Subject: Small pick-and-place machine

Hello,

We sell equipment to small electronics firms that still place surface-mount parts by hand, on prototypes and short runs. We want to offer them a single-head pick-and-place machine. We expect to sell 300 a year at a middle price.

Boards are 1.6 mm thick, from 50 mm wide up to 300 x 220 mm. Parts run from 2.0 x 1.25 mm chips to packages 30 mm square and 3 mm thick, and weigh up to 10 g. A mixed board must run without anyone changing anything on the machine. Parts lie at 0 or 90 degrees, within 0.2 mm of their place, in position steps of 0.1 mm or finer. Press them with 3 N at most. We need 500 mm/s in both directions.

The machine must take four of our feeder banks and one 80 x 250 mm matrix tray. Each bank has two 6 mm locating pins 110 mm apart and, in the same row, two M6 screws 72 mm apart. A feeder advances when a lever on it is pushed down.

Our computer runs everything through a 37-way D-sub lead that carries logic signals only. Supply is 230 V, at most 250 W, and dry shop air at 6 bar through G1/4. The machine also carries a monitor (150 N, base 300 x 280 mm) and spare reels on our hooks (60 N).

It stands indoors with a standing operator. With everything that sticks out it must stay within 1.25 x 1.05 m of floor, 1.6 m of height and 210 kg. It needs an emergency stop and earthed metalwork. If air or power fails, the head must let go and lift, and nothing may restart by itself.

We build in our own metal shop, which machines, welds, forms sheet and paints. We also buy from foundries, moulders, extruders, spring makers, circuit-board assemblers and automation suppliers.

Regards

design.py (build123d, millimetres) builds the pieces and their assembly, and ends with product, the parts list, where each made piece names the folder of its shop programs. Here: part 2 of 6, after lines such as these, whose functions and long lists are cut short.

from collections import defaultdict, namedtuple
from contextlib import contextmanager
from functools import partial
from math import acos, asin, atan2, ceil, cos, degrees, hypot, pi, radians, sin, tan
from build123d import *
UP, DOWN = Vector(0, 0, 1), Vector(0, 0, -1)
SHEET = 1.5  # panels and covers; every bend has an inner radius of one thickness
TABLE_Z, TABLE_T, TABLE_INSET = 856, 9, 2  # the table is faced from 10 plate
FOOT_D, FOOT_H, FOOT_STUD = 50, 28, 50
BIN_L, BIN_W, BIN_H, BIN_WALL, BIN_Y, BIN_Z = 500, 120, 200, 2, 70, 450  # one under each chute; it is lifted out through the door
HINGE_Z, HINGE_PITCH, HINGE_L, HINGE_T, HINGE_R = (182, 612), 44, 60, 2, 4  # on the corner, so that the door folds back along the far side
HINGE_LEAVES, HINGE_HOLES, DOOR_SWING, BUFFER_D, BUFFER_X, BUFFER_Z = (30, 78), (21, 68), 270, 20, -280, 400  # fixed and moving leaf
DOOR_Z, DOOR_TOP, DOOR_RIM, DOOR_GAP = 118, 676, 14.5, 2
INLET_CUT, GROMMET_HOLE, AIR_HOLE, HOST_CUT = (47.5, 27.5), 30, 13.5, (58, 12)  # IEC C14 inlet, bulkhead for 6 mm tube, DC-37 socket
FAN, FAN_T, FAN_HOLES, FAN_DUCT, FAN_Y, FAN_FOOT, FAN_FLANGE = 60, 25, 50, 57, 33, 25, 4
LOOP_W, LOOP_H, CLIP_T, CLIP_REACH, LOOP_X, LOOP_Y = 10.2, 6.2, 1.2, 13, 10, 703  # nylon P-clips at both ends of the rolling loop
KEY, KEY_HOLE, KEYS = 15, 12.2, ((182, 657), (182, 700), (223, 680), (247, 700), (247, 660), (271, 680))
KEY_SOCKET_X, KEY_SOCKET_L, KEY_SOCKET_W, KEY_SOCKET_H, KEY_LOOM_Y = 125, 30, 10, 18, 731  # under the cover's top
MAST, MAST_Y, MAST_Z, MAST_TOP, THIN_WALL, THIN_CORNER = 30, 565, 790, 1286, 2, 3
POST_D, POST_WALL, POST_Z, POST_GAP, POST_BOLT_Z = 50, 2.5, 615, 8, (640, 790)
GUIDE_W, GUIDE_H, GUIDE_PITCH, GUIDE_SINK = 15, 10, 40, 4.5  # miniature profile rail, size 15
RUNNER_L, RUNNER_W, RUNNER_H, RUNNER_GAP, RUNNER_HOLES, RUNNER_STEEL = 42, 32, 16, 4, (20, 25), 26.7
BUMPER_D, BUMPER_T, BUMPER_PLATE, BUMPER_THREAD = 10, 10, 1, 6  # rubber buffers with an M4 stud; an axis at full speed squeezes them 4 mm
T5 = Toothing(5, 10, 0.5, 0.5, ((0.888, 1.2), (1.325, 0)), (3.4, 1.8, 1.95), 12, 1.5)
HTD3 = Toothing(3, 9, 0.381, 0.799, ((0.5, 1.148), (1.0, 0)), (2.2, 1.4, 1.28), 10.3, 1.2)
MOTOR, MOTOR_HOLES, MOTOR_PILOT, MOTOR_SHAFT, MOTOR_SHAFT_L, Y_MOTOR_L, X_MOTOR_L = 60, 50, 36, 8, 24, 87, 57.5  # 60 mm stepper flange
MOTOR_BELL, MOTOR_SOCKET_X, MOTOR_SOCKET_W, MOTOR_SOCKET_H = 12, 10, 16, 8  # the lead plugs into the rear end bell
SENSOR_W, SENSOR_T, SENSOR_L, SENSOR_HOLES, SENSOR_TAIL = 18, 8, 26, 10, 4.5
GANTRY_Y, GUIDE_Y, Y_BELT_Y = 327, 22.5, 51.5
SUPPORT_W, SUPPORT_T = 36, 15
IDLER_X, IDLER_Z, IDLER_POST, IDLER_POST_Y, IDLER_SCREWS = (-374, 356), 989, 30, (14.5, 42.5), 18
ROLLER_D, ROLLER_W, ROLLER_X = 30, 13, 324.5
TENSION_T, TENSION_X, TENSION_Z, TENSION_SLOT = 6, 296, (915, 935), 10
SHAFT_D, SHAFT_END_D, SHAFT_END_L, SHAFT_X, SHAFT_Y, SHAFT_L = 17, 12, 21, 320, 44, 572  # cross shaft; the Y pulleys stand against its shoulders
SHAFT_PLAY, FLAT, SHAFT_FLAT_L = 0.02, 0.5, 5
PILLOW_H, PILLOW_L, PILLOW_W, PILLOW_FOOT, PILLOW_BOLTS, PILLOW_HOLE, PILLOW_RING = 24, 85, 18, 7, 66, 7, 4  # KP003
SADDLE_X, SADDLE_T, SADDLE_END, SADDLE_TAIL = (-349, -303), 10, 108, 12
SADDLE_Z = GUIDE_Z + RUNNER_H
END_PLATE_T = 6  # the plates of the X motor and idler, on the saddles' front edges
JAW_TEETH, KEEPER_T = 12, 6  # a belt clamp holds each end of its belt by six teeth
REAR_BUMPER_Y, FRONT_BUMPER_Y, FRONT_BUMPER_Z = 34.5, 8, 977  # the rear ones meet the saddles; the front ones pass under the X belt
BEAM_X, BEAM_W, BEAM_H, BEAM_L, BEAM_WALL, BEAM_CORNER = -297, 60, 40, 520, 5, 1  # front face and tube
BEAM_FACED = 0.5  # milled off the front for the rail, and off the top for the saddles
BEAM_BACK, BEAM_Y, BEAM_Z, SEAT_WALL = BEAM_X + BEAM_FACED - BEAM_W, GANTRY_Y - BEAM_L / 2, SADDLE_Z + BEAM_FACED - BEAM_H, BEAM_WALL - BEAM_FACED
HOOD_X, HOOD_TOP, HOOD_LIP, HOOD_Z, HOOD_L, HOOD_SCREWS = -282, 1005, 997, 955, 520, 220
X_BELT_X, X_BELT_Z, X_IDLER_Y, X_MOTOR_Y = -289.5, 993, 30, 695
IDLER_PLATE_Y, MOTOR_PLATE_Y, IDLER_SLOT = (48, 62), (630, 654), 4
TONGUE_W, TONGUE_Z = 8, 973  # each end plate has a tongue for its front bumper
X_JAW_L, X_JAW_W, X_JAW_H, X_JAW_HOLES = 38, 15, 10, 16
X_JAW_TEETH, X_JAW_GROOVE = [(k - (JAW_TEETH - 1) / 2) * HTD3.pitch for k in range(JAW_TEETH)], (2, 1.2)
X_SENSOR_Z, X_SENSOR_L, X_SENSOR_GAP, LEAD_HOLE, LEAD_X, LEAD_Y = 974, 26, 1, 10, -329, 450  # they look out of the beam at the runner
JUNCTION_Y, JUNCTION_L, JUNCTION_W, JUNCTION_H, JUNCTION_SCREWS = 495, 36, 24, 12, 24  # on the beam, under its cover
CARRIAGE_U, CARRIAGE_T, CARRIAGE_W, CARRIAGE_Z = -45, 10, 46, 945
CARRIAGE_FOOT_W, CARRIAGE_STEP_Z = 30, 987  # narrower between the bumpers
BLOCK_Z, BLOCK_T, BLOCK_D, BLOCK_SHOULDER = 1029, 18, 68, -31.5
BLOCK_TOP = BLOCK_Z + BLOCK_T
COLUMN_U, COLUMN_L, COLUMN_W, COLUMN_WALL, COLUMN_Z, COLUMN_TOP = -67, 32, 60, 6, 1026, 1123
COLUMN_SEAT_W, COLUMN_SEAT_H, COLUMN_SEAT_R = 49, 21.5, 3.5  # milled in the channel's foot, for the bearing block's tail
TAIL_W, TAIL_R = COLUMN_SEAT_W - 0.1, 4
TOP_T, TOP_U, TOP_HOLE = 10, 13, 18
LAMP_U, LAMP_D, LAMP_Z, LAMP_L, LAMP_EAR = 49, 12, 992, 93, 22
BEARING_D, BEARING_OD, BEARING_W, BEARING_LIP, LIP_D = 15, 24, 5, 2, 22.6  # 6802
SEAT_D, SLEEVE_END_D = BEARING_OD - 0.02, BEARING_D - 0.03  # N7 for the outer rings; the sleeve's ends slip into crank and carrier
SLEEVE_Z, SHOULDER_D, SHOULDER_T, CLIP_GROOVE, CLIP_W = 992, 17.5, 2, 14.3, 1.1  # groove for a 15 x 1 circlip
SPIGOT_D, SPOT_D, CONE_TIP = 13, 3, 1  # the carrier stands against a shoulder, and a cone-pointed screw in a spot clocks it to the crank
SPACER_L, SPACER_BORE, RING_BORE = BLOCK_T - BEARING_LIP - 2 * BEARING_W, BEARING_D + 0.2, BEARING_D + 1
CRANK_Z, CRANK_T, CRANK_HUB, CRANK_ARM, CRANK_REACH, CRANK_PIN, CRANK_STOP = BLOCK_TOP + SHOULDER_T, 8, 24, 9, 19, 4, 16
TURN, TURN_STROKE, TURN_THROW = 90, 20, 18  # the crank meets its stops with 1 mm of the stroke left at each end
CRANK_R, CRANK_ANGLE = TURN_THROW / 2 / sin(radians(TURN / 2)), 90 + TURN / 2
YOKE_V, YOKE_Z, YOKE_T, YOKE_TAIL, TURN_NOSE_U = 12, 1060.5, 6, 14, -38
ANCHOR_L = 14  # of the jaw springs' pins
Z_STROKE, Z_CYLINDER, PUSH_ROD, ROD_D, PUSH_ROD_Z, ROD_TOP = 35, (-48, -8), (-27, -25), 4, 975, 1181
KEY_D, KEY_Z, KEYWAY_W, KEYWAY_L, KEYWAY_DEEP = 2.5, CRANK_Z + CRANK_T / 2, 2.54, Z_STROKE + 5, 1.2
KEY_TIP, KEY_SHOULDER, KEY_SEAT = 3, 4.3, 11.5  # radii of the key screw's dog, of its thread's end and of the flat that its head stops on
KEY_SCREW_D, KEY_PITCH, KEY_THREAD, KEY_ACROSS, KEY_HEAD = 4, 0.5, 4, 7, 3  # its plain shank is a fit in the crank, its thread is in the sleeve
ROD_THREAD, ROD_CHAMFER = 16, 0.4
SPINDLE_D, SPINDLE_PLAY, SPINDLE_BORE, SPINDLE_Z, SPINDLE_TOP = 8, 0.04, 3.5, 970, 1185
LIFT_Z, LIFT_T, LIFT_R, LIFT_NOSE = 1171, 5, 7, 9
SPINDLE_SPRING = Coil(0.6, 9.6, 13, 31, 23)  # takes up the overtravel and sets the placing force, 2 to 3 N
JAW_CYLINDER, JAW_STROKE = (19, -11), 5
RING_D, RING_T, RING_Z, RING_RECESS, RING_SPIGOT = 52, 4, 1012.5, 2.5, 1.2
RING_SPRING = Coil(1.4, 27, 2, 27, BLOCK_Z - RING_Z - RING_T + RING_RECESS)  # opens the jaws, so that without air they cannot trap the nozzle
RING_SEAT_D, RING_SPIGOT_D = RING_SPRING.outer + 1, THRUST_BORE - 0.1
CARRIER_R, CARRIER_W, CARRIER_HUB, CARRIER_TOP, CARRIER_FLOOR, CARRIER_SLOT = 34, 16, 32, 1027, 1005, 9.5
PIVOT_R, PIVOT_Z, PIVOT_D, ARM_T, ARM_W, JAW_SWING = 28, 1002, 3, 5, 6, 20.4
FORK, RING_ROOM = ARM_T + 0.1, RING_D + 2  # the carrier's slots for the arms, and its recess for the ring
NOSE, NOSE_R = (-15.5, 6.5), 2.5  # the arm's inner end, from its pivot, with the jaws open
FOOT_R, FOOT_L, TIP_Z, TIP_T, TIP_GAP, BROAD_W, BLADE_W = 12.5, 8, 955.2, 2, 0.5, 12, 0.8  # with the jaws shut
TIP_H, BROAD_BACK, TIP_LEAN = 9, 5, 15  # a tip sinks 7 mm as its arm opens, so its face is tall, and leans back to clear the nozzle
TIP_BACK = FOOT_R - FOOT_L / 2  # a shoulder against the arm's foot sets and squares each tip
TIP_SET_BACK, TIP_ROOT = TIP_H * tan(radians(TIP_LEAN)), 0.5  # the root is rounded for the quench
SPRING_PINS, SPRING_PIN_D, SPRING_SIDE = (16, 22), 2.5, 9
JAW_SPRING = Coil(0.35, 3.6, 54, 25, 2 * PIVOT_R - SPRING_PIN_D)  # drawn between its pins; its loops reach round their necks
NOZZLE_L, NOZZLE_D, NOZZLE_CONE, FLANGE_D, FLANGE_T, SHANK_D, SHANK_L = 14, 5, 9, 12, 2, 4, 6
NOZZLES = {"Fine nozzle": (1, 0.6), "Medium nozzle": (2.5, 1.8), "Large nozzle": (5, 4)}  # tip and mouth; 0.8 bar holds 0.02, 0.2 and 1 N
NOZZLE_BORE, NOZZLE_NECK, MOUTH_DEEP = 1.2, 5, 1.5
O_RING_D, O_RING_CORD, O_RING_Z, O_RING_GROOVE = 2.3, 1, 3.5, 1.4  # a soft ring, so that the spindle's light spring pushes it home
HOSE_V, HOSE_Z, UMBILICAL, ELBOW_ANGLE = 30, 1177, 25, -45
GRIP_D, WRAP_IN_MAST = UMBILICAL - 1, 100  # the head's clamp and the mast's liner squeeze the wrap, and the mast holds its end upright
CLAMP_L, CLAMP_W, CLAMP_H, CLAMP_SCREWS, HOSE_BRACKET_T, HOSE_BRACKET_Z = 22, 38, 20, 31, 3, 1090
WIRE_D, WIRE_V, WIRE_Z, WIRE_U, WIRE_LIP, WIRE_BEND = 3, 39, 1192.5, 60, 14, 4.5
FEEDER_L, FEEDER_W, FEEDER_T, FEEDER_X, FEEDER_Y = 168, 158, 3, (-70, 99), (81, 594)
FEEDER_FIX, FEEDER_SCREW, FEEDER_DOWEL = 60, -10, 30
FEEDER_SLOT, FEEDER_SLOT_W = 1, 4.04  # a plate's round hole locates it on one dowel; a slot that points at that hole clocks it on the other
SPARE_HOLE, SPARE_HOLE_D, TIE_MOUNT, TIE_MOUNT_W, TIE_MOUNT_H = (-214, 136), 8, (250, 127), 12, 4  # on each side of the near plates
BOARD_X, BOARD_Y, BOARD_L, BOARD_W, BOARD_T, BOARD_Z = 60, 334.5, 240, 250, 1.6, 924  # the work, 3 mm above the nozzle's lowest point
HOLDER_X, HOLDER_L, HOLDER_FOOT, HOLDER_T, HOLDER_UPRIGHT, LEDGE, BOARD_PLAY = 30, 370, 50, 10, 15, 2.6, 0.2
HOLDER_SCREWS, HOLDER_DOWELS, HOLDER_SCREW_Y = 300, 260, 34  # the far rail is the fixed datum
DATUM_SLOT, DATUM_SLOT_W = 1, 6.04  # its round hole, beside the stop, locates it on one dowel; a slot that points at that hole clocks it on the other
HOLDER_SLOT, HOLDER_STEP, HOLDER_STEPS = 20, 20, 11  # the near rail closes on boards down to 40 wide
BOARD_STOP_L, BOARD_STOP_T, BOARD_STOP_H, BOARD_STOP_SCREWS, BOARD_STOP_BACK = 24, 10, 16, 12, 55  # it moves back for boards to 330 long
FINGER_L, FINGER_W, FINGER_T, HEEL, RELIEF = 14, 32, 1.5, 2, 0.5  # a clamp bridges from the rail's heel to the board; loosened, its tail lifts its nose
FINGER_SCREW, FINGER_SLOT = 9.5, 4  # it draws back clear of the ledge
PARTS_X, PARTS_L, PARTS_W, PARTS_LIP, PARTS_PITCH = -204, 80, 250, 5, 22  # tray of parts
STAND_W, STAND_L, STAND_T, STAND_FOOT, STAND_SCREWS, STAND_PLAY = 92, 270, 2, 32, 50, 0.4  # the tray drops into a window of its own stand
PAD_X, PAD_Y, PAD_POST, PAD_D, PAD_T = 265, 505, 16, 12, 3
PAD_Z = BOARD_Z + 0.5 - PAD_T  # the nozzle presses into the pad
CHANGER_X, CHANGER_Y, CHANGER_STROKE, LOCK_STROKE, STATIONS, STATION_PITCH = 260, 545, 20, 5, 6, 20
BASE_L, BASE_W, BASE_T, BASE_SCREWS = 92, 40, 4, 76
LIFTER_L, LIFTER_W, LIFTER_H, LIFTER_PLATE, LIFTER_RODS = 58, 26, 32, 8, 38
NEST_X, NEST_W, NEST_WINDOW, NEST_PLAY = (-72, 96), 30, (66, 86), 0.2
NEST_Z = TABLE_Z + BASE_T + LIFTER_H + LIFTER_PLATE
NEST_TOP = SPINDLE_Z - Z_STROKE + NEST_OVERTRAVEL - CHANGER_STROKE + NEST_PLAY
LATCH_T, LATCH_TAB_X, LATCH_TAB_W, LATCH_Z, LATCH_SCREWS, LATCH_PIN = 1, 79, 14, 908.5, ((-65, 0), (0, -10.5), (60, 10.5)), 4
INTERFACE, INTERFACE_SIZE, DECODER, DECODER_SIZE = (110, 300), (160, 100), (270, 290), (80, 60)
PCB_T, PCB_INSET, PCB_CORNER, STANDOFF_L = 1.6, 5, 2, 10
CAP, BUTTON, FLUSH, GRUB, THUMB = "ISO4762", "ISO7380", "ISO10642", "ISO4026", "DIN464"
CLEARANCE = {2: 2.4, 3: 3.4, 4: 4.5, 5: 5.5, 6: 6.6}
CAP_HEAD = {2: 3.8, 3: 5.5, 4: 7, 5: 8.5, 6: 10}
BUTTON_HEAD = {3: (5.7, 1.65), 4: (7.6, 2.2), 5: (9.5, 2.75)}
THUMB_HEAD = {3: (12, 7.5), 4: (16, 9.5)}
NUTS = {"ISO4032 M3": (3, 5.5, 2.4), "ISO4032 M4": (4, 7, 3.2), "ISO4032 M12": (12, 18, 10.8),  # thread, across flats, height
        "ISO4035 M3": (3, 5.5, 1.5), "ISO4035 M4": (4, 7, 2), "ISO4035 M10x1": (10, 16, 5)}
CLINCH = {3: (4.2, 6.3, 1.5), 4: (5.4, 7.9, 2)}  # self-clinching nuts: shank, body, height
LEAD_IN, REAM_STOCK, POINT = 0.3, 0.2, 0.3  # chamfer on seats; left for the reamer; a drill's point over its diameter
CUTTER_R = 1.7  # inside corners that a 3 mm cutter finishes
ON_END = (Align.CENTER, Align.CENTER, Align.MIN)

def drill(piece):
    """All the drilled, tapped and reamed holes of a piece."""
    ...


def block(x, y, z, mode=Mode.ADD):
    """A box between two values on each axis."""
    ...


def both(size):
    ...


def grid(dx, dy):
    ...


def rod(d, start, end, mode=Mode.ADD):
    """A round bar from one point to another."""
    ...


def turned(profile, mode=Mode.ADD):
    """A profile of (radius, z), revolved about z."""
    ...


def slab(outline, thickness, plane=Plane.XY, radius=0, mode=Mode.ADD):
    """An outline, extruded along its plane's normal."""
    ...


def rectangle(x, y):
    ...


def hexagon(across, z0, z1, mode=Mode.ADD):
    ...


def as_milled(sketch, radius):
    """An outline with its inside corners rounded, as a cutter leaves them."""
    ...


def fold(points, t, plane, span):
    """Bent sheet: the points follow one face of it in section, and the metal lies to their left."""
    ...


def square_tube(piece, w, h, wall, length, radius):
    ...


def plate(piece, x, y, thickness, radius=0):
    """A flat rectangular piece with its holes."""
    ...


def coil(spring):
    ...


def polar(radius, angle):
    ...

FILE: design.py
# ================================================================ X axis
def make_beam():
    """Its front is +x, its top -y."""
    tube = square_tube("Beam", BEAM_W, BEAM_H, BEAM_WALL, BEAM_L, BEAM_CORNER)
    with BuildPart() as beam:
        add(tube)
        block((BEAM_W / 2 - BEAM_FACED, BEAM_W / 2), both(BEAM_H), (0, BEAM_L), Mode.SUBTRACT)
        block(both(BEAM_W), (-BEAM_H / 2, BEAM_FACED - BEAM_H / 2), (0, BEAM_L), Mode.SUBTRACT)
    return beam.part


def make_beam_cover():
    w, h = HOOD_X - (BEAM_BACK - SHEET), HOOD_TOP - HOOD_Z
    with BuildPart() as hood:
        fold([(w, HOOD_LIP - HOOD_TOP), (w, 0), (0, 0), (0, -h)], SHEET, Plane.XZ, both(HOOD_L))
        drill("Beam cover")
    return hood.part


def make_motor_plate():
    """About the motor's axis."""
    half, low, tail = MOTOR / 2 + 2, SADDLE_Z - X_BELT_Z, MOTOR_PLATE_Y[0] - 8 - X_MOTOR_Y
    (a, b), end = [2 * GANTRY_Y - FRONT_BUMPER_Y - X_MOTOR_Y + side for side in both(TONGUE_W)], TONGUE_Z - X_BELT_Z
    with BuildPart() as mount:
        slab([(half, -half), (half, half), (-half, half), (tail, 8), (tail, low), (a, low), (a, end), (b, end), (b, low), (-half, low), (-half, -half)],
             END_PLATE_T, radius=3)
        drill("Motor plate")
    return mount.part


def make_idler_plate():
    """About the idler's axis."""
    slots, half = [y - X_IDLER_Y for y in IDLER_PLATE_Y], X_BELT_Z - SADDLE_Z
    (a, b), end = [FRONT_BUMPER_Y - X_IDLER_Y + side for side in both(TONGUE_W)], TONGUE_Z - X_BELT_Z
    with BuildPart() as mount:
        slab([(slots[1] + 8, -half), (slots[1] + 8, half), (a, half), (a, end), (b, end), (b, -half)], END_PLATE_T, radius=3)
        with BuildSketch():
            with Locations(*[(y, SADDLE_Z + SADDLE_T / 2 - X_BELT_Z) for y in slots]):
                SlotCenterToCenter(IDLER_SLOT, CLEARANCE[4])
        extrude(amount=END_PLATE_T, mode=Mode.SUBTRACT)
        drill("Idler plate")
    return mount.part


def make_x_belt_jaw():
    with BuildPart() as jaw:
        block((-X_JAW_W, 0), both(X_JAW_L), (0, X_JAW_H))
        for y in X_JAW_TEETH:  # grooves for the belt's teeth
            block((-X_JAW_W, 0), [y + side for side in both(X_JAW_GROOVE[0])], (0, X_JAW_GROOVE[1]), Mode.SUBTRACT)
        drill("X belt jaw")
    return jaw.part


def make_x_belt_keeper():
    return plate("X belt keeper", (-X_JAW_W, 0), both(X_JAW_L), KEEPER_T)


# ================================================================ head
def make_carriage_plate():
    step_z = CARRIAGE_STEP_Z - CARRIAGE_Z
    half = [(CARRIAGE_FOOT_W / 2, 0), (CARRIAGE_FOOT_W / 2, step_z), (CARRIAGE_W / 2, step_z), (CARRIAGE_W / 2, BLOCK_Z - CARRIAGE_Z)]
    with BuildPart() as carriage:
        with BuildSketch() as face:
            Polygon(*half, *[(-x, y) for x, y in half[::-1]], align=None)
        extrude(as_milled(face.sketch, 3.5), amount=CARRIAGE_T, dir=UP)
        drill("Carriage plate")
    return carriage.part


def make_bearing_block():
    with BuildPart() as body:
        with BuildSketch() as plan:
            Circle(BLOCK_D / 2)
            Polygon(*rectangle((BLOCK_SHOULDER, -16), both(COLUMN_W)), align=None)
            Polygon(*rectangle((COLUMN_U + COLUMN_WALL, 0), both(TAIL_W)), align=None)  # tail, inside the column
            fillet(plan.vertices().group_by(Axis.X)[0], TAIL_R)
            with Locations((LAMP_U / 2, 0)):
                SlotCenterToCenter(LAMP_U, LAMP_EAR)
        extrude(as_milled(plan.sketch, 3.5), amount=BLOCK_T, dir=UP)
        seat, lip = SEAT_D / 2, LIP_D / 2
        turned([(0, 0), (lip, 0), (lip, BEARING_LIP), (seat, BEARING_LIP), (seat, BLOCK_T - LEAD_IN), (seat + LEAD_IN, BLOCK_T), (0, BLOCK_T)], Mode.SUBTRACT)
        drill("Bearing block")
    return body.part


COLUMN_HALF = [(0, COLUMN_W / 2), (COLUMN_L, COLUMN_W / 2), (COLUMN_L, COLUMN_W / 2 - COLUMN_WALL), (COLUMN_WALL, COLUMN_W / 2 - COLUMN_WALL)]
COLUMN_SECTION = [(x, -y) for x, y in COLUMN_HALF] + COLUMN_HALF[::-1]


def make_head_column():
    with BuildPart() as column:
        slab(COLUMN_SECTION, COLUMN_TOP - COLUMN_Z)
        slab(rectangle((COLUMN_WALL, 2 * COLUMN_L), both(COLUMN_SEAT_W)), COLUMN_SEAT_H, radius=COLUMN_SEAT_R, mode=Mode.SUBTRACT)
        drill("Head column")
    return column.part


def make_top_plate():
    with BuildPart() as top:
        block((COLUMN_U, TOP_U), both(COLUMN_W), (0, TOP_T))
        fillet(top.edges().filter_by(Axis.Z).group_by(Axis.X)[-1], 4)
        drill("Top plate")
    return top.part


def make_sleeve():
    r, end, bore, top = BEARING_D / 2, SLEEVE_END_D / 2, SPINDLE_D / 2, CRANK_Z + CRANK_T - SLEEVE_Z
    clip, shoulder = BLOCK_Z + BEARING_LIP - SLEEVE_Z, BLOCK_TOP - SLEEVE_Z
    spigot, seat = end - (BEARING_D - SPIGOT_D) / 2, CARRIER_FLOOR - SLEEVE_Z
    with BuildPart() as sleeve:
        turned([(bore, 0), (spigot - 0.5, 0), (spigot, 0.5), (spigot, seat), (end - LEAD_IN, seat), (end, seat + LEAD_IN),
                (end, clip - CLIP_W), (CLIP_GROOVE / 2, clip - CLIP_W), (CLIP_GROOVE / 2, clip), (r, clip),
                (r, shoulder), (SHOULDER_D / 2, shoulder), (SHOULDER_D / 2, shoulder + SHOULDER_T), (end, shoulder + SHOULDER_T),
                (end, top - 0.5), (end - 0.5, top), (bore + LEAD_IN, top), (bore, top - LEAD_IN)])
        drill("Sleeve")
    return sleeve.part


def make_bearing_spacer():
    with BuildPart() as spacer:
        turned(rectangle((SPACER_BORE / 2, SHOULDER_D / 2), (0, SPACER_L)))
    return spacer.part


def make_crank():
    with BuildPart() as crank:
        with BuildSketch() as plan:
            Circle(CRANK_HUB / 2)
            with Locations((CRANK_REACH / 2, 0)):
                RectangleRounded(CRANK_REACH, CRANK_ARM, 2)
            with PolarLocations(KEY_SEAT + 1, 1, -90 - CRANK_ANGLE):  # the key screw's seat
                Rectangle(2, CRANK_HUB, mode=Mode.SUBTRACT)
        extrude(as_milled(plan.sketch, 3.5), amount=CRANK_T, dir=UP)
        drill("Crank")
    return crank.part


def make_key_screw():
    """z = 0 is the face under its head."""
    r, dog, tip, shoulder = KEY_SCREW_D / 2, KEY_D / 2, KEY_TIP - KEY_SEAT, KEY_SHOULDER - KEY_SEAT
    with BuildPart() as screw:
        turned([(0, tip), (dog, tip), (dog, shoulder), (r - LEAD_IN, shoulder), (r, shoulder + LEAD_IN), (r, 0), (0, 0)])
        hexagon(KEY_ACROSS, 0, KEY_HEAD)
    return screw.part


def make_yoke():
    with BuildPart() as yoke:
        with BuildSketch() as plan:
            Rectangle(12, 14)
            Rectangle(YOKE_TAIL, 7, align=(Align.MAX, Align.CENTER))
            fillet([v for v in plan.vertices() if v.X > -YOKE_TAIL + 1], CUTTER_R)
            SlotCenterToCenter(7, CRANK_PIN + 0.06, rotation=90, mode=Mode.SUBTRACT)
        extrude(amount=YOKE_T / 2, both=True)
        drill("Yoke")
    return yoke.part


def make_jaw_ring():
    r, bore, spigot, floor = RING_D / 2, RING_BORE / 2, RING_SPIGOT_D / 2, RING_T - RING_RECESS
    with BuildPart() as ring:
        turned([(bore, -RING_SPIGOT), (spigot, -RING_SPIGOT), (spigot, 0), (r, 0), (r, RING_T - 0.5), (r - 0.5, RING_T),
                (RING_SEAT_D / 2, RING_T), (RING_SEAT_D / 2, floor), (bore + LEAD_IN, floor), (bore, floor - LEAD_IN)])
        drill("Jaw ring")
    return ring.part


def carrier_cross():
    with BuildSketch() as plan:
        Rectangle(2 * CARRIER_R + 2, CARRIER_W)
        Rectangle(CARRIER_W, 2 * CARRIER_R + 2)
        Rectangle(CARRIER_HUB, CARRIER_HUB, rotation=45)
        Circle(CARRIER_R, mode=Mode.INTERSECT)
        fillet([v for v in plan.vertices() if hypot(v.X, v.Y) < PIVOT_R], 4.5)
    return plan.sketch


def make_jaw_carrier():
    cross = carrier_cross()
    with BuildPart() as carrier:
        with BuildSketch():
            add(cross)
            with PolarLocations(CARRIER_SLOT + CARRIER_R / 2, 4):
                SlotOverall(CARRIER_R, FORK, mode=Mode.SUBTRACT)
        extrude(amount=CARRIER_TOP - SLEEVE_Z)
        rod(RING_ROOM, (0, 0, CARRIER_FLOOR - SLEEVE_Z), (0, 0, CARRIER_TOP - SLEEVE_Z), Mode.SUBTRACT)
        drill("Jaw carrier")
    return carrier.part


def make_jaw_arm():
    """About its pivot, as it stands with the jaws shut: x outward, y up."""
    nose, sole, x = Vector(NOSE).rotate(Axis.Z, -JAW_SWING), TIP_Z + TIP_T - PIVOT_Z, FOOT_R - PIVOT_R
    knee = polar((-sole - FOOT_L / 2) / cos(radians(JAW_SWING)), -90 - JAW_SWING)
    with BuildPart() as arm:
        with BuildSketch() as side:
            Circle(4.5)
            SlotCenterPoint(nose / 2, nose, 2 * NOSE_R)
            SlotCenterPoint(knee / 2, knee, ARM_W)
            with Locations((x, sole + FOOT_L / 2)):
                RectangleRounded(FOOT_L, FOOT_L, 1)
        extrude(as_milled(side.sketch, CUTTER_R), amount=ARM_T / 2, both=True)
        drill("Jaw arm")
    return arm.part


def jaw_tip(width, shoulder):
    """x runs outward from the spindle's axis."""
    half = [(TIP_GAP, width / 2), (shoulder, width / 2), (TIP_BACK + TIP_ROOT, ARM_T / 2), (FOOT_R + FOOT_L / 2, ARM_T / 2)]
    with BuildPart() as tip:
        with BuildSketch() as plan:
            Polygon(*[(x, -y) for x, y in half], *half[::-1], align=None)
        extrude(as_milled(plan.sketch, 2.2), amount=TIP_H, dir=UP)
        side = Plane.XZ.offset(-BROAD_W / 2)
        slab(rectangle((TIP_BACK, 2 * FOOT_R), (TIP_T, 2 * TIP_H)), BROAD_W, side, TIP_ROOT, Mode.SUBTRACT)
        face = [(TIP_GAP, 0), (TIP_GAP + TIP_SET_BACK, TIP_H), (TIP_GAP, TIP_H)]
        slab(face, BROAD_W, side, mode=Mode.SUBTRACT)
        with BuildSketch() as slot:
            with Locations((FOOT_R, 0)):  # the tip is pushed home against its shoulder before the screw is tightened
                SlotCenterToCenter(1, 2.2)
        extrude(slot.sketch, amount=TIP_T, mode=Mode.SUBTRACT)
    return tip.part


def make_broad_tip():
    return jaw_tip(BROAD_W, BROAD_BACK)


def make_blade_tip():
    return jaw_tip(BLADE_W, BROAD_W / 2 + 1)


def make_jaw_spring():
    return coil(JAW_SPRING)


def make_ring_spring():
    return coil(RING_SPRING)


def make_spindle_spring():
    return coil(SPINDLE_SPRING)


def make_spindle():
    r, bore, top = (SPINDLE_D - SPINDLE_PLAY) / 2, SPINDLE_BORE / 2, SPINDLE_TOP - SPINDLE_Z
    with BuildPart() as spindle:
        turned([(bore, 0), (r - LEAD_IN, 0), (r, LEAD_IN), (r, top - LEAD_IN), (r - LEAD_IN, top), (bore, top)])
        with BuildSketch(Plane.XZ.offset(SPINDLE_D / 2 - KEYWAY_DEEP)):
            with Locations((0, KEY_Z + Z_STROKE / 2 - SPINDLE_Z)):
                SlotOverall(KEYWAY_L, KEYWAY_W, rotation=90)
        extrude(amount=KEYWAY_DEEP, mode=Mode.SUBTRACT)
        drill("Spindle")
    return spindle.part


def make_lift_plate():
    with BuildPart() as lift:
        slab([(LIFT_NOSE + 3, LIFT_NOSE), (-LIFT_NOSE, LIFT_NOSE), (Z_CYLINDER[0] - LIFT_R, Z_CYLINDER[1] + LIFT_R),
              (Z_CYLINDER[0] - LIFT_R, Z_CYLINDER[1] - LIFT_R), (PUSH_ROD[0], PUSH_ROD[1] - LIFT_R - 2), (LIFT_NOSE + 3, -LIFT_NOSE)], LIFT_T, radius=6)
        drill("Lift plate")
    return lift.part


def make_push_rod():
    with BuildPart() as push:
        Cylinder(ROD_D / 2, ROD_TOP - PUSH_ROD_Z, align=ON_END)
        chamfer(push.edges().filter_by(GeomType.CIRCLE), ROD_CHAMFER)
    return push.part


def nozzle(piece):
    """z = 0 is the flange's top, which seats on the spindle."""
    shank, groove, tip, bore = (SHANK_D - 0.04) / 2, both(O_RING_GROOVE), -NOZZLE_L, NOZZLE_BORE / 2
    end, mouth = (d / 2 for d in NOZZLES[piece])
    point = 2 * POINT * abs(mouth - bore)
    step = [(bore, tip + NOZZLE_NECK), (mouth, tip + NOZZLE_NECK - point)] if mouth < bore else [(bore, tip + MOUTH_DEEP + point), (mouth, tip + MOUTH_DEEP)]
    with BuildPart() as body:
        turned([(mouth, tip), (end, tip), (NOZZLE_D / 2, tip + NOZZLE_CONE), (NOZZLE_D / 2, -FLANGE_T),
                (FLANGE_D / 2, -FLANGE_T), (FLANGE_D / 2, 0), (shank, 0),
                (shank, O_RING_Z + groove[0]), (O_RING_D / 2, O_RING_Z + groove[0]), (O_RING_D / 2, O_RING_Z + groove[1]), (shank, O_RING_Z + groove[1]),
                (shank, SHANK_L - 0.5), (shank - 0.5, SHANK_L), (bore, SHANK_L), *step])
    return body.part


def make_fine_nozzle():
    return nozzle("Fine nozzle")


def make_medium_nozzle():
    return nozzle("Medium nozzle")


def make_large_nozzle():
    return nozzle("Large nozzle")


def make_hose_bracket():
    t = HOSE_BRACKET_T
    with BuildPart() as bracket:
        fold([(CLAMP_L, 0), (-t, 0), (-t, HOSE_BRACKET_Z - HOSE_Z + CLAMP_H)], t, Plane.XZ, both(CLAMP_W))
        drill("Hose bracket")
    return bracket.part


def make_hose_clamp():
    """One half; the umbilical runs along its z."""
    with BuildPart() as half:
        with BuildSketch() as plan:
            Rectangle(CLAMP_W, CLAMP_H, align=(Align.CENTER, Align.MIN))
            fillet(plan.vertices().group_by(Axis.Y)[-1], 1)
            Circle(GRIP_D / 2, mode=Mode.SUBTRACT)
        extrude(amount=CLAMP_L / 2, both=True)
        drill("Hose clamp")
    return half.part


WIRE_THREAD = 6  # in the clamp
WIRE_L = WIRE_U - (COLUMN_U + CLAMP_L) + WIRE_THREAD


def make_hose_guide():
    with BuildPart() as guide:
        with BuildLine(Plane.XZ):
            FilletPolyline((0, 0), (WIRE_L, 0), (WIRE_L, -WIRE_LIP), radius=WIRE_BEND)
        with BuildSketch(Plane.YZ):
            Circle(WIRE_D / 2)
        sweep()
    return guide.part


# ================================================================ on the table
def make_feeder_plate():
    with BuildPart() as feeder:
        slab(rectangle(both(FEEDER_L), both(FEEDER_W)), FEEDER_T, radius=2)
        with BuildSketch():
            with Locations((FEEDER_FIX, FEEDER_DOWEL)):
                SlotCenterToCenter(FEEDER_SLOT, FEEDER_SLOT_W)
        extrude(amount=FEEDER_T, mode=Mode.SUBTRACT)
        chamfer(feeder.faces().sort_by(Axis.Z)[-1].inner_wires()[0].edges(), LEAD_IN)
        drill("Feeder plate")
    return feeder.part


HOLDER_H = BOARD_Z - TABLE_Z
HOLDER_SECTION = [(0, 0), (0, HOLDER_H), (-HOLDER_UPRIGHT, HOLDER_H), (-HOLDER_UPRIGHT, HOLDER_T), (-HOLDER_FOOT, HOLDER_T), (-HOLDER_FOOT, 0)]


def holder_rail(piece, slotted):
    """y = 0 is the face toward the board."""
    with BuildPart() as rail:
        slab(HOLDER_SECTION, HOLDER_L, Plane.YZ.offset(-HOLDER_L / 2))
        block(both(HOLDER_L), (-LEDGE, 0), (HOLDER_H - BOARD_T, HOLDER_H), Mode.SUBTRACT)
        block(both(HOLDER_L), (HEEL - HOLDER_UPRIGHT, 0), (HOLDER_H - RELIEF, HOLDER_H), Mode.SUBTRACT)
        if slotted:
            with BuildSketch():
                with Locations(*[(x, -HOLDER_SCREW_Y) for x in both(HOLDER_SCREWS)]):
                    SlotCenterToCenter(HOLDER_SLOT, 5, rotation=90)
            extrude(amount=HOLDER_T, mode=Mode.SUBTRACT)
        else:
            with BuildSketch():
                with Locations((-HOLDER_DOWELS / 2, -HOLDER_SCREW_Y)):
                    SlotCenterToCenter(DATUM_SLOT, DATUM_SLOT_W)
            extrude(amount=HOLDER_T, mode=Mode.SUBTRACT)
            chamfer(rail.faces().sort_by(Axis.Z)[0].inner_wires()[0].edges(), LEAD_IN)
        drill(piece)
    return rail.part


def make_board_rail():
    return holder_rail("Board rail", True)


def make_datum_rail():
    return holder_rail("Datum rail", False)


def make_board_stop():
    return plate("Board stop", both(BOARD_STOP_L), both(BOARD_STOP_H), BOARD_STOP_T, 1)


def make_board_clamp():
    """y = 0 is its nose."""
    with BuildPart() as clamp:
        slab(rectangle(both(FINGER_L), (-FINGER_W, 0)), FINGER_T, radius=2)
        with BuildSketch():
            with Locations((0, FINGER_SLOT / 2 - FINGER_SCREW)):
                SlotCenterToCenter(FINGER_SLOT, CLEARANCE[3], rotation=90)
        extrude(amount=FINGER_T, mode=Mode.SUBTRACT)
    return clamp.part


def make_tray_stand():
    w, h = STAND_L / 2, BOARD_Z - BOARD_T - TABLE_Z
    with BuildPart() as stand:
        fold([(w - STAND_FOOT, 0), (w, 0), (w, h), (-w, h), (-w, 0), (STAND_FOOT - w, 0)], STAND_T, Plane.YZ, both(STAND_W))
        slab(rectangle(both(PARTS_L + STAND_PLAY), both(PARTS_W - 2 * PARTS_LIP + STAND_PLAY)), -STAND_T, Plane.XY.offset(h), 1, Mode.SUBTRACT)
        drill("Tray stand")
    return stand.part

def make_test_post():
    r, h = PAD_POST / 2, PAD_Z - TABLE_Z
    with BuildPart() as post:
        turned([(0, 0), (r - 0.5, 0), (r, 0.5), (r, h), (0, h)])
        drill("Test post")
    return post.part


def make_test_pad():
    with BuildPart() as pad:
        Cylinder(PAD_D / 2, PAD_T, align=ON_END)
    return pad.part


def make_changer_base():
    return plate("Changer base", both(BASE_L), both(BASE_W), BASE_T, 4)


STATION_X = [(k - (STATIONS - 1) / 2) * STATION_PITCH for k in range(STATIONS)]


def make_nozzle_rack():
    with BuildPart() as rack:
        slab(rectangle(NEST_X, both(NEST_W)), NEST_TOP - NEST_Z, radius=2)
        slab(rectangle(NEST_WINDOW, both(LATCH_TAB_W + 4)), NEST_TOP - NEST_Z, radius=3.5, mode=Mode.SUBTRACT)  # for the lock plate's tab
        drill("Nozzle rack")
    return rack.part


def make_lock_plate():
    neck, t = LATCH_TAB_X - 9, LATCH_T
    with BuildPart() as latch:
        with BuildSketch():
            with Locations(((NEST_X[0] + 1 + neck) / 2, 0)):
                RectangleRounded(neck - NEST_X[0] - 1, NEST_W, 2)
            with Locations(*[(x + LOCK_STROKE / 2, 0) for x in STATION_X]):  # keyholes: the narrow end passes the spindle only
                SlotCenterToCenter(LOCK_STROKE, SPINDLE_D + 0.6, mode=Mode.SUBTRACT)
            with Locations(*[(x + LOCK_STROKE, 0) for x in STATION_X]):
                Circle(FLANGE_D / 2 + 0.5, mode=Mode.SUBTRACT)
            with Locations(*[(x + LOCK_STROKE / 2, y) for x, y in LATCH_SCREWS]):
                SlotCenterToCenter(LOCK_STROKE, LATCH_PIN + 0.25, mode=Mode.SUBTRACT)
        extrude(amount=t)
        fold([(LATCH_TAB_X, LATCH_Z - 5 - NEST_TOP), (LATCH_TAB_X, t), (neck, t)], t, Plane.XZ, both(LATCH_TAB_W))
        drill("Lock plate")
    return latch.part


# ================================================================ circuit boards
def make_interface_board():
    return plate("Interface board", both(INTERFACE_SIZE[0]), both(INTERFACE_SIZE[1]), PCB_T, PCB_CORNER)


def make_changer_board():
    return plate("Changer board", both(DECODER_SIZE[0]), both(DECODER_SIZE[1]), PCB_T, PCB_CORNER)


# ================================================================ standard parts
def make_screw(standard, d, length):
    r, tip, key = d / 2, 0.12 * d, 0.75 * d if standard == CAP else 0.5 * d if standard == GRUB else 0.62 * d
    shank = [(0, -length), (r - tip, -length), (r, tip - length)]
    with BuildPart() as screw:
        if standard == CAP:
            head, top = CAP_HEAD[d] / 2, d
            turned(shank + [(r, 0), (head, 0), (head, 0.9 * d), (head - 0.1 * d, d), (0, d)])
        elif standard == BUTTON:
            head, top = BUTTON_HEAD[d][0] / 2, BUTTON_HEAD[d][1]
            turned(shank + [(r, 0), (head, 0), (head, 0.15 * top), (0.8 * head, 0.6 * top), (0.4 * head, top), (0, top)])
        elif standard == THUMB:
            head, top = THUMB_HEAD[d][0] / 2, THUMB_HEAD[d][1]
            turned(shank + [(r, 0), (head / 2, 0), (head / 2, top - d * 0.85), (head, top - d * 0.85), (head, top), (0, top)])
        else:
            top = 0
            turned(shank + ([(r, -0.62 * d), (1.12 * d, 0)] if standard == FLUSH else [(r, 0)]) + [(0, 0)])
        if standard != THUMB:
            hexagon(key, top - 0.4 * d, top, Mode.SUBTRACT)
    return screw.part


CONE_D, CONE_L = 4, 10


def make_cone_screw():
    r, tip = CONE_D / 2, CONE_TIP / 2
    with BuildPart() as screw:
        turned([(0, -CONE_L), (tip, -CONE_L), (r, r - tip - CONE_L), (r, 0), (0, 0)])
        hexagon(r, -2, 0, Mode.SUBTRACT)
    return screw.part


def hexagon_nut(d, across, height):
    with BuildPart() as nut:
        hexagon(across, 0, height)
        rod(d, (0, 0, 0), (0, 0, height), Mode.SUBTRACT)
    return nut.part


def round_part(profile, piece=None):
    with BuildPart() as part:
        turned(profile)
        drill(piece)
    return part.part


def ring(bore, outside, z0, z1, piece=None):
    return round_part(rectangle((bore / 2, outside / 2), (z0, z1)), piece)


def make_dowel(d, length):
    r, tip = d / 2, d / 10
    return round_part([(0, 0), (r - tip, 0), (r, tip), (r, length - tip), (r - tip, length), (0, length)])


def make_spring_anchor():
    """A grooved pin with a neck for the spring's loop."""
    r, tip, neck = SPRING_PIN_D / 2, SPRING_PIN_D / 10, ARM_T / 2 + SPRING_SIDE
    return round_part([(0, 0), (r - tip, 0), (r, tip), (r, neck - 0.4), (r - 0.5, neck - 0.4), (r - 0.5, neck + 0.4), (r, neck + 0.4),
                       (r, ANCHOR_L - tip), (r - tip, ANCHOR_L), (0, ANCHOR_L)])


def make_bumper_stud():
    return round_part([(0, -BUMPER_THREAD), (2, -BUMPER_THREAD), (2, 0), (BUMPER_D / 2, 0), (BUMPER_D / 2, BUMPER_PLATE), (0, BUMPER_PLATE)])


def make_bin():
    with BuildPart() as tub:
        slab(rectangle(both(BIN_L), both(BIN_W)), BIN_H, radius=8)
        slab(rectangle(both(BIN_L - 2 * BIN_WALL), both(BIN_W - 2 * BIN_WALL)), BIN_H, Plane.XY.offset(BIN_WALL), 8 - BIN_WALL, Mode.SUBTRACT)
    return tub.part


def make_tie_mount():
    with BuildPart() as mount:
        slab(rectangle(both(TIE_MOUNT_W), both(TIE_MOUNT_W)), TIE_MOUNT_H, radius=1.5)
        block(both(TIE_MOUNT_W), both(3), (1, 2.5), Mode.SUBTRACT)
    return mount.part


def make_tube_plug():
    """Its ribs are drawn as they sit, bent to the tube's bore."""
    r, rib, sleeve = POST_D / 2, POST_D / 2 - POST_WALL + 0.05, POST_D / 2 - POST_WALL - 1.2
    ribs = [point for z in (3, 7, 11, 15) for point in ((sleeve, z), (rib, z), (rib, z + 0.9), (sleeve, z + 2))]
    return round_part([(0, -5), (r - 2, -5), (r, -3), (r, 0), (sleeve, 0), *ribs, (sleeve - 1.6, 17), (sleeve - 1.6, 0), (0, 0)])


def cable_bush(hole_d, panel):
    """A slit, flanged sleeve; its barb springs out behind the panel."""
    r = hole_d / 2 - 0.05
    with BuildPart() as bush:
        turned([(r - 1.2, 1.5), (r + 2, 1.5), (r + 2, 0), (r, 0), (r, -panel), (r + 0.45, -panel), (r - 0.6, -panel - 3), (r - 1.2, -panel - 3)])
        block((0, hole_d), both(2.6), (-panel - 3, 1.5), Mode.SUBTRACT)
    return bush.part


def make_mast_liner():
    """Grips the umbilical and guards it from the tube's edge. Its plug is drawn as it sits."""
    inside = MAST - 2 * THIN_WALL + 0.06
    with BuildPart() as liner:
        slab(rectangle(both(MAST), both(MAST)), 2, radius=THIN_CORNER)
        slab(rectangle(both(inside), both(inside)), -13, radius=THIN_CORNER - THIN_WALL)
        turned([(0, -13), (GRIP_D / 2, -13), (GRIP_D / 2, 0), (GRIP_D / 2 + 1.5, 2), (0, 2)], Mode.SUBTRACT)
    return liner.part


def make_p_clip():
    """As it sits, drawn oval over two cables that run along y; the screw is toward +x."""
    with BuildPart() as clip:
        with BuildSketch(Plane.XZ):
            Rectangle(CLIP_REACH + 5, 2 * CLIP_T, align=(Align.MIN, Align.MIN))
            with Locations((0, LOOP_H / 2 + CLIP_T)):
                SlotOverall(LOOP_W + 2 * CLIP_T, LOOP_H + 2 * CLIP_T)
                SlotOverall(LOOP_W, LOOP_H, mode=Mode.SUBTRACT)
        extrude(amount=5, both=True)
        rod(4.4, (CLIP_REACH, 0, 0), (CLIP_REACH, 0, 2 * CLIP_T), Mode.SUBTRACT)
    return clip.part


def make_clinch_nut(d):
    shank, body, height = CLINCH[d]
    return round_part([(d / 2, -0.9), (shank / 2, -0.9), (shank / 2, 0), (body / 2, 0), (body / 2, height), (d / 2, height)])


def make_o_ring():
    with BuildPart() as seal:
        Torus((O_RING_D + O_RING_CORD) / 2, O_RING_CORD / 2)
    return seal.part


def make_circlip():
    with BuildPart() as clip:
        with BuildSketch():
            with Locations((-0.5, 0)):
                Circle(8.9)
            with Locations((8.6, 2.4), (8.6, -2.4)):
                Circle(1.9)
            Circle(CLIP_GROOVE / 2, mode=Mode.SUBTRACT)
            Rectangle(12, 1, align=(Align.MIN, Align.CENTER), mode=Mode.SUBTRACT)
        extrude(amount=1)
    return clip.part


FOOT_PAD, FOOT_CUP = 14, 34  # the rubber's height, and the steel cup on it


def make_foot_stud():
    pad = FOOT_PAD - FOOT_H
    with BuildPart() as stud:
        turned([(0, pad), (FOOT_CUP / 2, pad), (FOOT_CUP / 2, pad + 2), (9, pad + 7), (6, pad + 7), (6, FOOT_STUD - 1), (5, FOOT_STUD), (0, FOOT_STUD)])
        hexagon(17, pad + 7, 0)
    return stud.part


def make_foot_base():
    with BuildPart() as base:
        rod(FOOT_D, (0, 0, -FOOT_H), (0, 0, FOOT_PAD - FOOT_H))
        fillet(base.edges().group_by(Axis.Z)[-1], 6)
    return base.part


def guide_section(play):
    w, waist = GUIDE_W / 2 + play, 6.3 + play
    half = [(w, 0), (w, 4.5), (waist, 5.8), (waist, 6.8), (w, 8), (w, 9.5 + play), (w - 0.5, GUIDE_H + play)]
    return half + [(-y, z) for y, z in half[::-1]]


def guide(piece, length):
    with BuildPart() as rail:
        slab(guide_section(0), length, Plane.YZ.offset(-length / 2))
        drill(piece)
    return rail.part


def runner(piece):
    with BuildPart() as carriage:
        block(both(RUNNER_STEEL), both(RUNNER_W), (RUNNER_GAP, RUNNER_H))
        block(both(RUNNER_L), both(RUNNER_W - 1), (RUNNER_GAP, RUNNER_H - 0.6))  # end caps with wipers
        slab(guide_section(0.03), RUNNER_L, Plane.YZ.offset(-RUNNER_L / 2), mode=Mode.SUBTRACT)
        drill(piece)
    return carriage.part


def belt(path):
    form, count = path.toothing, len(path.wheels)
    tooth = [(-u, deep) for u, deep in form.tooth[::-1]] + list(form.tooth)
    inside = [path.point(path.tooth(n) + u, -form.land - deep) for n in range(path.teeth) for u, deep in tooth]
    with BuildPart() as loop:
        with BuildLine() as back:
            for k, heading in enumerate(path.headings):
                turn = path.wraps[k] / path.wheels[k][2]
                ThreePointArc(*[path.on_wheel(k, heading - turn * part, form.back) for part in (1, 0.5, 0)])
                Line(path.on_wheel(k, heading, form.back), path.on_wheel((k + 1) % count, heading, form.back))
        extrude(Face(back.wire(), [Wire.make_polygon(inside)]), amount=form.width, dir=UP)
    return loop.part


def pulley(piece, form, teeth, flange_d, bore, hub_d=0, hub_l=0):
    """z = 0 is the middle of the teeth; a groove and the set screw lie toward +x."""
    r, (mouth, floor, deep), half = teeth * form.pitch / 2 / pi - form.land, form.groove, form.face / 2
    with BuildPart() as wheel:
        with BuildSketch():
            Circle(r)
            with PolarLocations(r, teeth):
                Polygon((0.2, mouth / 2), (-deep, floor / 2), (-deep, -floor / 2), (0.2, -mouth / 2), align=None, mode=Mode.SUBTRACT)
        extrude(amount=half, both=True)
        for s in (-1, 1):
            rod(flange_d, (0, 0, s * half), (0, 0, s * (half + form.flange)))
        if hub_l:
            rod(hub_d, (0, 0, half + form.flange), (0, 0, half + form.flange + hub_l))
        Cylinder(bore / 2, 50, mode=Mode.SUBTRACT)
        drill(piece)
    return wheel.part


Stud = namedtuple("Stud", "half seat axle thread length")  # an idler's half width, its seat from the middle, and its stud
Y_STUD = Stud(T5.face / 2 + T5.flange, Y_BELT_Y - IDLER_POST_Y[1], 9, 6, 12)
ROLLER_STUD = Stud(ROLLER_W / 2, Y_BELT_Y - SHEET - SUPPORT_W - TENSION_T, 9, 5, TENSION_T - 0.5)
X_STUD = Stud(HTD3.face / 2 + HTD3.flange, X_BELT_X - BEAM_X, 6, 4, END_PLATE_T - 0.5)


def idler_stud(stud):
    r, axle, rim, side = stud.thread / 2, stud.axle / 2, stud.axle / 2 + 1.5, stud.half + 0.04
    with BuildPart() as pin:
        turned([(0, -stud.seat - stud.length), (r, -stud.seat - stud.length), (r, -stud.seat), (rim, -stud.seat), (rim, -side), (axle, -side),
                (axle, side), (rim, side), (rim, side + 2), (0, side + 2)])
        hexagon(axle, side - 1, side + 2, Mode.SUBTRACT)
    return pin.part


def motor_case(piece, length):
    with BuildPart() as case:
        block(both(MOTOR), both(MOTOR), (-length, 0))
        chamfer(case.edges().filter_by(Axis.Z), 2.5)
        for x, y in grid(MOTOR, MOTOR):  # the laminations' corners, between the end bells
            block((x - 7, x + 7), (y - 7, y + 7), (MOTOR_BELL - length, -MOTOR_BELL), Mode.SUBTRACT)
        block([MOTOR_SOCKET_X + side for side in both(MOTOR_SOCKET_W)], (MOTOR / 2, MOTOR / 2 + MOTOR_SOCKET_H), (-length, MOTOR_BELL - length))
        rod(MOTOR_PILOT, (0, 0, 0), (0, 0, 1.5))
        rod(MOTOR_SHAFT + 0.06, (0, 0, 4 - length), (0, 0, 1.5), Mode.SUBTRACT)
        rod(30.4, (0, 0, 11.96 - length), (0, 0, -11.96), Mode.SUBTRACT)
        drill(piece)
    return case.part


def motor_rotor(length):
    with BuildPart() as rotor:
        rod(MOTOR_SHAFT, (0, 0, 5 - length), (0, 0, MOTOR_SHAFT_L))
        rod(30, (0, 0, 12 - length), (0, 0, -12))
        block((MOTOR_SHAFT / 2 - FLAT, MOTOR_SHAFT), both(MOTOR_SHAFT), (2, MOTOR_SHAFT_L), Mode.SUBTRACT)
    return rotor.part


def make_pillow_block():
    with BuildPart() as housing:
        Cylinder(PILLOW_H, PILLOW_W)
        block(both(PILLOW_L), (-PILLOW_H, PILLOW_FOOT - PILLOW_H), both(PILLOW_W))
        block(both(2 * PILLOW_H), (-PILLOW_H, 0), both(PILLOW_W))
        Cylinder(SHAFT_D / 2 + PILLOW_RING + 0.03, PILLOW_W, mode=Mode.SUBTRACT)
        Cylinder(SHAFT_D / 2 + 2 * PILLOW_RING + 0.5, 8.08, mode=Mode.SUBTRACT)
        for x in both(PILLOW_BOLTS):
            rod(PILLOW_HOLE, (x, -PILLOW_H, 0), (x, 0, 0), Mode.SUBTRACT)
    return housing.part


def make_pillow_insert():
    r, w = SHAFT_D / 2, PILLOW_W / 2
    collar, race = r + PILLOW_RING, r + 2 * PILLOW_RING
    return round_part([(r, -w), (collar, -w), (collar, -4), (race, -4), (race, 4), (collar, 4), (collar, w + 8), (r, w + 8)], "Pillow insert")


def make_sensor():
    with BuildPart() as sensor:
        block(both(SENSOR_W), (0, SENSOR_T), (0, SENSOR_L))
        chamfer(sensor.edges().filter_by(Axis.Y).group_by(Axis.Z)[-1], 3)
        drill("Proximity sensor")
    return sensor.part


def make_sensor_junction():
    return plate("Sensor junction", both(JUNCTION_W), both(JUNCTION_L), JUNCTION_H, 2)


def make_keypad_socket():
    return plate("Keypad socket", both(KEY_SOCKET_L), both(KEY_SOCKET_W), KEY_SOCKET_H, 1)


def make_barrel_sensor():
    return round_part([(0, 0), (2.5, 0), (2.5, 5 - X_SENSOR_L), (2, 5 - X_SENSOR_L), (2, -X_SENSOR_L), (0, -X_SENSOR_L)])


# An air cylinder along z: where its chamber begins, the piston's length, the rod's tip and how far out it stands.
Ram = namedtuple("Ram", "bore rod stroke chamber piston tip out outline")
Z_RAM = Ram(10, ROD_D, Z_STROKE, -8, 6, ROD_TOP - COLUMN_TOP, Z_STROKE, [(0, -73), (6, -73), (6, 0), (5, 0), (5, TOP_T), (0, TOP_T)])
TURN_RAM = Ram(6, 3, TURN_STROKE, -6, 5, 20, (TURN_STROKE - TURN_THROW) / 2, [(0, -49), (2, -49), (2, -42), (5, -42), (5, 0), (0, 0)])
JAW_RAM = Ram(10, ROD_D, JAW_STROKE, -4, 5, BLOCK_Z - RING_Z + 2.5, JAW_STROKE,
              [(0, -35), (2, -35), (2, -28), (8.5, -28), (8.5, -BLOCK_T), (7, -BLOCK_T), (7, 0), (0, 0)])
LOCK_RAM = Ram(6, 3, LOCK_STROKE, -4, 5, 10, 0, [(0, -31), (2, -31), (2, -24), (5, -24), (5, 0), (0, 0)])
Z_PORT, TURN_PORT, BARB_L = (14, 0, -5), 3.5, 7  # end of the Z cylinder's hose barb; the turn cylinder's front port, from its nose
LIFTER_PORTS = (6, 26)


def ram_barrel(ram, port=None, piece=None):
    with BuildPart() as barrel:
        turned(ram.outline)
        if port:
            rod(4, (0, 0, port[2]), port)
        rod(ram.bore, (0, 0, ram.chamber), (0, 0, ram.chamber - ram.stroke - ram.piston), Mode.SUBTRACT)
        rod(ram.rod + 0.05, (0, 0, ram.chamber), (0, 0, ram.tip), Mode.SUBTRACT)
        drill(piece)
    return barrel.part


def make_hose_barb():
    with BuildPart() as barb:
        turned([(0, -2), (1.5, -2), (1.5, BARB_L), (0, BARB_L)])
        hexagon(4.5, 0, 2)
    return barb.part


def ram_rod(ram):
    face = ram.chamber - ram.stroke + ram.out
    with BuildPart() as piston:
        rod(ram.bore - 0.05, (0, 0, face - ram.piston), (0, 0, face))
        rod(ram.rod, (0, 0, face), (0, 0, ram.tip))
    return piston.part


def make_lifter_body():
    with BuildPart() as body:
        slab(rectangle(both(LIFTER_L), both(LIFTER_W)), LIFTER_H, radius=2)
        for z in LIFTER_PORTS:
            rod(4, (0, -LIFTER_W / 2, z), (0, -LIFTER_W / 2 - 6, z))
        rod(12, (0, 0, 3), (0, 0, 8 + CHANGER_STROKE), Mode.SUBTRACT)
        for x in (0, *both(LIFTER_RODS)):
            rod(6.05, (x, 0, 1 if x else 3), (x, 0, LIFTER_H), Mode.SUBTRACT)
        drill("Changer cylinder")
    return body.part


def make_lifter_slide():
    with BuildPart() as slide:
        slab(rectangle(both(LIFTER_L), both(LIFTER_W)), LIFTER_PLATE, Plane.XY.offset(LIFTER_H), 2)
        rod(11.95, (0, 0, 3), (0, 0, 8))
        for x in (0, *both(LIFTER_RODS)):
            rod(6, (x, 0, 3), (x, 0, LIFTER_H))
        drill("Changer slide")
    return slide.part


def make_shoulder_screw():
    high = LATCH_T + 0.15
    with BuildPart() as screw:
        turned([(0, -6), (1.5, -6), (1.5, 0), (LATCH_PIN / 2, 0), (LATCH_PIN / 2, high), (3.5, high), (3.5, high + 2), (0, high + 2)])
        hexagon(2, high + 0.5, high + 2, Mode.SUBTRACT)
    return screw.part


def make_reed_switch():
    with BuildPart() as reed:
        Cylinder(6.6, 6)
        block(both(5), (-11, -6), both(18))
        Cylinder(6, 18, mode=Mode.SUBTRACT)
    return reed.part


ELBOW_H, ELBOW_REACH = 12, 18.5


def make_elbow():
    with BuildPart() as elbow:
        rod(5, (0, 0, -4), (0, 0, 0))
        hexagon(8, 0, 4)
        turned([(0, 4), (5, 4), (5, ELBOW_H + 4), (3.5, ELBOW_H + 5.5), (0, ELBOW_H + 5.5)])
        rod(9, (0, 0, ELBOW_H), (ELBOW_REACH, 0, ELBOW_H))
        rod(2.5, (0, 0, -4), (0, 0, ELBOW_H + 1), Mode.SUBTRACT)
        rod(4.1, (0, 0, ELBOW_H), (ELBOW_REACH, 0, ELBOW_H), Mode.SUBTRACT)
    return elbow.part


def make_lamp():
    r = LAMP_D / 2
    return round_part([(0, 1), (r - 1.5, 1), (r - 1.5, 0), (r, 0), (r, LAMP_L - 12), (r - 1.5, LAMP_L - 10), (r - 2, LAMP_L), (0, LAMP_L)])


def make_fan_frame():
    with BuildPart() as frame:
        for z in (0, FAN_T - FAN_FLANGE):
            slab(rectangle(both(FAN), both(FAN)), FAN_FLANGE, Plane.XY.offset(z), 4)
        Cylinder(FAN / 2 - 0.2, FAN_T, align=ON_END)
        Cylinder(FAN_DUCT / 2, FAN_T, align=ON_END, mode=Mode.SUBTRACT)
        Cylinder(15.5, FAN_T - 1, align=ON_END)
        with Locations((0, 0, 1.5)), PolarLocations(22, 3, 90):  # struts
            Box(14, 4, 3)
        with Locations((0, 0, 14)), PolarLocations(21, 7):  # blades
            Box(12.5, 1, 19, rotation=(40, 0, 0))
        with GridLocations(FAN_HOLES, FAN_HOLES, 2, 2):
            Cylinder(4.3 / 2, FAN_T, align=ON_END, mode=Mode.SUBTRACT)
    return frame.part


def hinge_leaf(piece, side):
    """The pin stands on z; the fixed leaf (side 1) carries it and runs along -x, the moving one along -y."""
    face = -HINGE_R, HINGE_T - HINGE_R
    with BuildPart() as leaf:
        block(*[(-HINGE_R - 0.2, -HINGE_LEAVES[side < 0]), face][::side], both(HINGE_L))
        for z in ((-HINGE_L / 2, -15.05), (15.05, HINGE_L / 2)) if side > 0 else (both(30),):
            rod(2 * HINGE_R, (0, 0, z[0]), (0, 0, z[1]))
            block(*[(0, -5), face][::side], z)
        if side > 0:
            Cylinder(2, HINGE_L)
        else:
            Cylinder(2.03, HINGE_L, mode=Mode.SUBTRACT)
        drill(piece)
    return leaf.part


LOCK_GRIP = DOOR_RIM + SHEET + 0.2


def make_lock_barrel():
    with BuildPart() as barrel:
        Cylinder(9.5, 16, align=(Align.CENTER, Align.CENTER, Align.MAX))
        Box(19, 16, 32, mode=Mode.INTERSECT)
        turned([(0, 0), (11.5, 0), (11.5, 1.5), (10.5, 2.5), (0, 2.5)])
        turned([(0, -16), (6.55, -16), (6.55, 0.95), (7.55, 0.95), (7.55, 2.5), (0, 2.5)], Mode.SUBTRACT)
    return barrel.part


def make_lock_plug():
    with BuildPart() as plug:
        turned([(0, -LOCK_GRIP), (6.5, -LOCK_GRIP), (6.5, 1), (7.5, 1), (7.5, 2.5), (0, 2.5)])
        block(both(7.8), both(2.3), (-12, 2.5), Mode.SUBTRACT)
    return plug.part


def make_lock_cam():
    with BuildPart() as cam:
        slab(rectangle((-8, 35), both(16)), 2, Plane.XY.offset(-LOCK_GRIP - 2), 4)
        hexagon(8, -LOCK_GRIP - 5.5, -LOCK_GRIP - 2)
    return cam.part


def make_stop_body():
    return round_part([(0, -13), (11, -13), (11, 0), (14.75, 0), (14.75, 11), (0, 11)])


def make_stop_head():
    with BuildPart() as head:
        turned([(0, 11), (9, 11), (9, 20), (20, 20), (20, 39), (0, 39)])
        fillet(head.edges().group_by(Axis.Z)[-1], 9)
    return head.part


def make_stop_contacts():
    with BuildPart() as contacts:
        block(both(29.5), both(29.5), (-19, -13))
        with Locations((0, 0, -33)), GridLocations(10, 0, 2, 1):
            Box(9.7, 38, 28)
    return contacts.part


KEY_BACK = 20  # depth behind the panel's face


def make_key():
    with BuildPart() as key:
        slab(rectangle(both(KEY), both(KEY)), 5, radius=1.5)
        chamfer(key.edges().group_by(Axis.Z)[-1], 0.8)
        rod(12, (0, 0, 0), (0, 0, -14))
        block(both(8), both(5), (-KEY_BACK, -14))
    return key.part


def make_mains_inlet():
    w, h = INLET_CUT
    with BuildPart() as inlet:
        slab(rectangle(both(w + 4), both(h + 3.5)), 3, radius=2)
        slab(rectangle(both(w - 0.2), both(h - 0.2)), -24, radius=1.5)
        for s in (-1, 1):  # snap catches
            slab([(s * (w / 2 - 1), -SHEET), (s * (w / 2 + 0.4), -SHEET), (s * (w / 2 - 1), -8)], 8, Plane.XZ.offset(-4))
        block((-22, -5), both(22), (-13, 3), Mode.SUBTRACT)  # C14 socket
        block((7, 20), both(19), (3, 6))  # rocker
        block((-3, 4), both(22), (3, 4))  # fuse drawer
    return inlet.part


PLUG_Y, PLUG_L = 13.5, 40  # from the inlet's middle, and out from the panel


def make_mains_plug():
    with BuildPart() as plug:
        block(both(17.04), both(22.04), (-12.5, 3))
        slab(rectangle(both(19), both(28)), PLUG_L - 15, Plane.XY.offset(3), 3)
        rod(11, (0, 0, PLUG_L - 12), (0, 0, PLUG_L))
    return plug.part


LUG_T, LUG_BARREL, LUG_L, SERRATED_T = 0.8, 4, 12, 0.9
LUG_Z = SERRATED_T + NUTS["ISO4032 M4"][2]


def make_earth_lug():
    with BuildPart() as lug:
        with BuildSketch():
            Circle(8.5 / 2)
            Rectangle(7.6, 3.4, align=(Align.MIN, Align.CENTER))
            Circle(4.3 / 2, mode=Mode.SUBTRACT)
        extrude(amount=LUG_T)
        for d, mode in ((LUG_BARREL, Mode.ADD), (LUG_BARREL - 2 * LUG_T, Mode.SUBTRACT)):
            rod(d, (7, 0, LUG_BARREL / 2), (LUG_L, 0, LUG_BARREL / 2), mode)
    return lug.part


def make_grommet():
    r = GROMMET_HOLE / 2
    return round_part([(r - 3, -SHEET - 2), (r + 2, -SHEET - 2), (r + 2, -SHEET), (r, -SHEET), (r, 0), (r + 2, 0), (r + 2, 2), (r - 3, 2)])


def make_air_inlet():
    with BuildPart() as union:
        hexagon(19, 0, 12)
        rod(13, (0, 0, 0), (0, 0, -22))
        rod(6, (0, 0, -22), (0, 0, 12), Mode.SUBTRACT)
    return union.part


def make_host_socket():
    with BuildPart() as socket:
        slab(rectangle(both(70), both(13)), 1, radius=1)
        slab(rectangle(both(55), both(8)), 18, Plane.XY.offset(-12), 2.5)
        drill("Host socket")
    return socket.part


def make_host_plug():
    with BuildPart() as plug:
        slab([(-29, 1), (29, 1), (29, 22), (9, 42), (-9, 42), (-29, 22)], 15, Plane.XZ.offset(-7.5))
        slab(rectangle(both(55), both(7.96)), 5, Plane.XY.offset(1), 2.5, Mode.SUBTRACT)  # the shell grips the socket
    return plug.part


def supply(piece, length, width, height):
    with BuildPart() as case:
        block(both(length), both(width), (0, height))
        block((length / 2 - 15, length / 2), both(width - 3), (height / 2, height), Mode.SUBTRACT)  # terminals
        with Locations((-8, 0, height)), GridLocations(12, 0, int(length / 12) - 3, 1):  # vents
            Box(4, width - 16, 2, mode=Mode.SUBTRACT)
        drill(piece)
    return case.part


Unit = namedtuple("Unit", "length width height ears")  # a boxed unit, and the pitch of the holes in its two ears
FILTER_BOX, CONTACTOR_BOX, DRIVER_BOX = Unit(64, 44, 30, 75), Unit(58, 45, 57, 68), Unit(100, 72, 33, 110)
FUSE_BOX = Unit(36, 50, 30, 48)
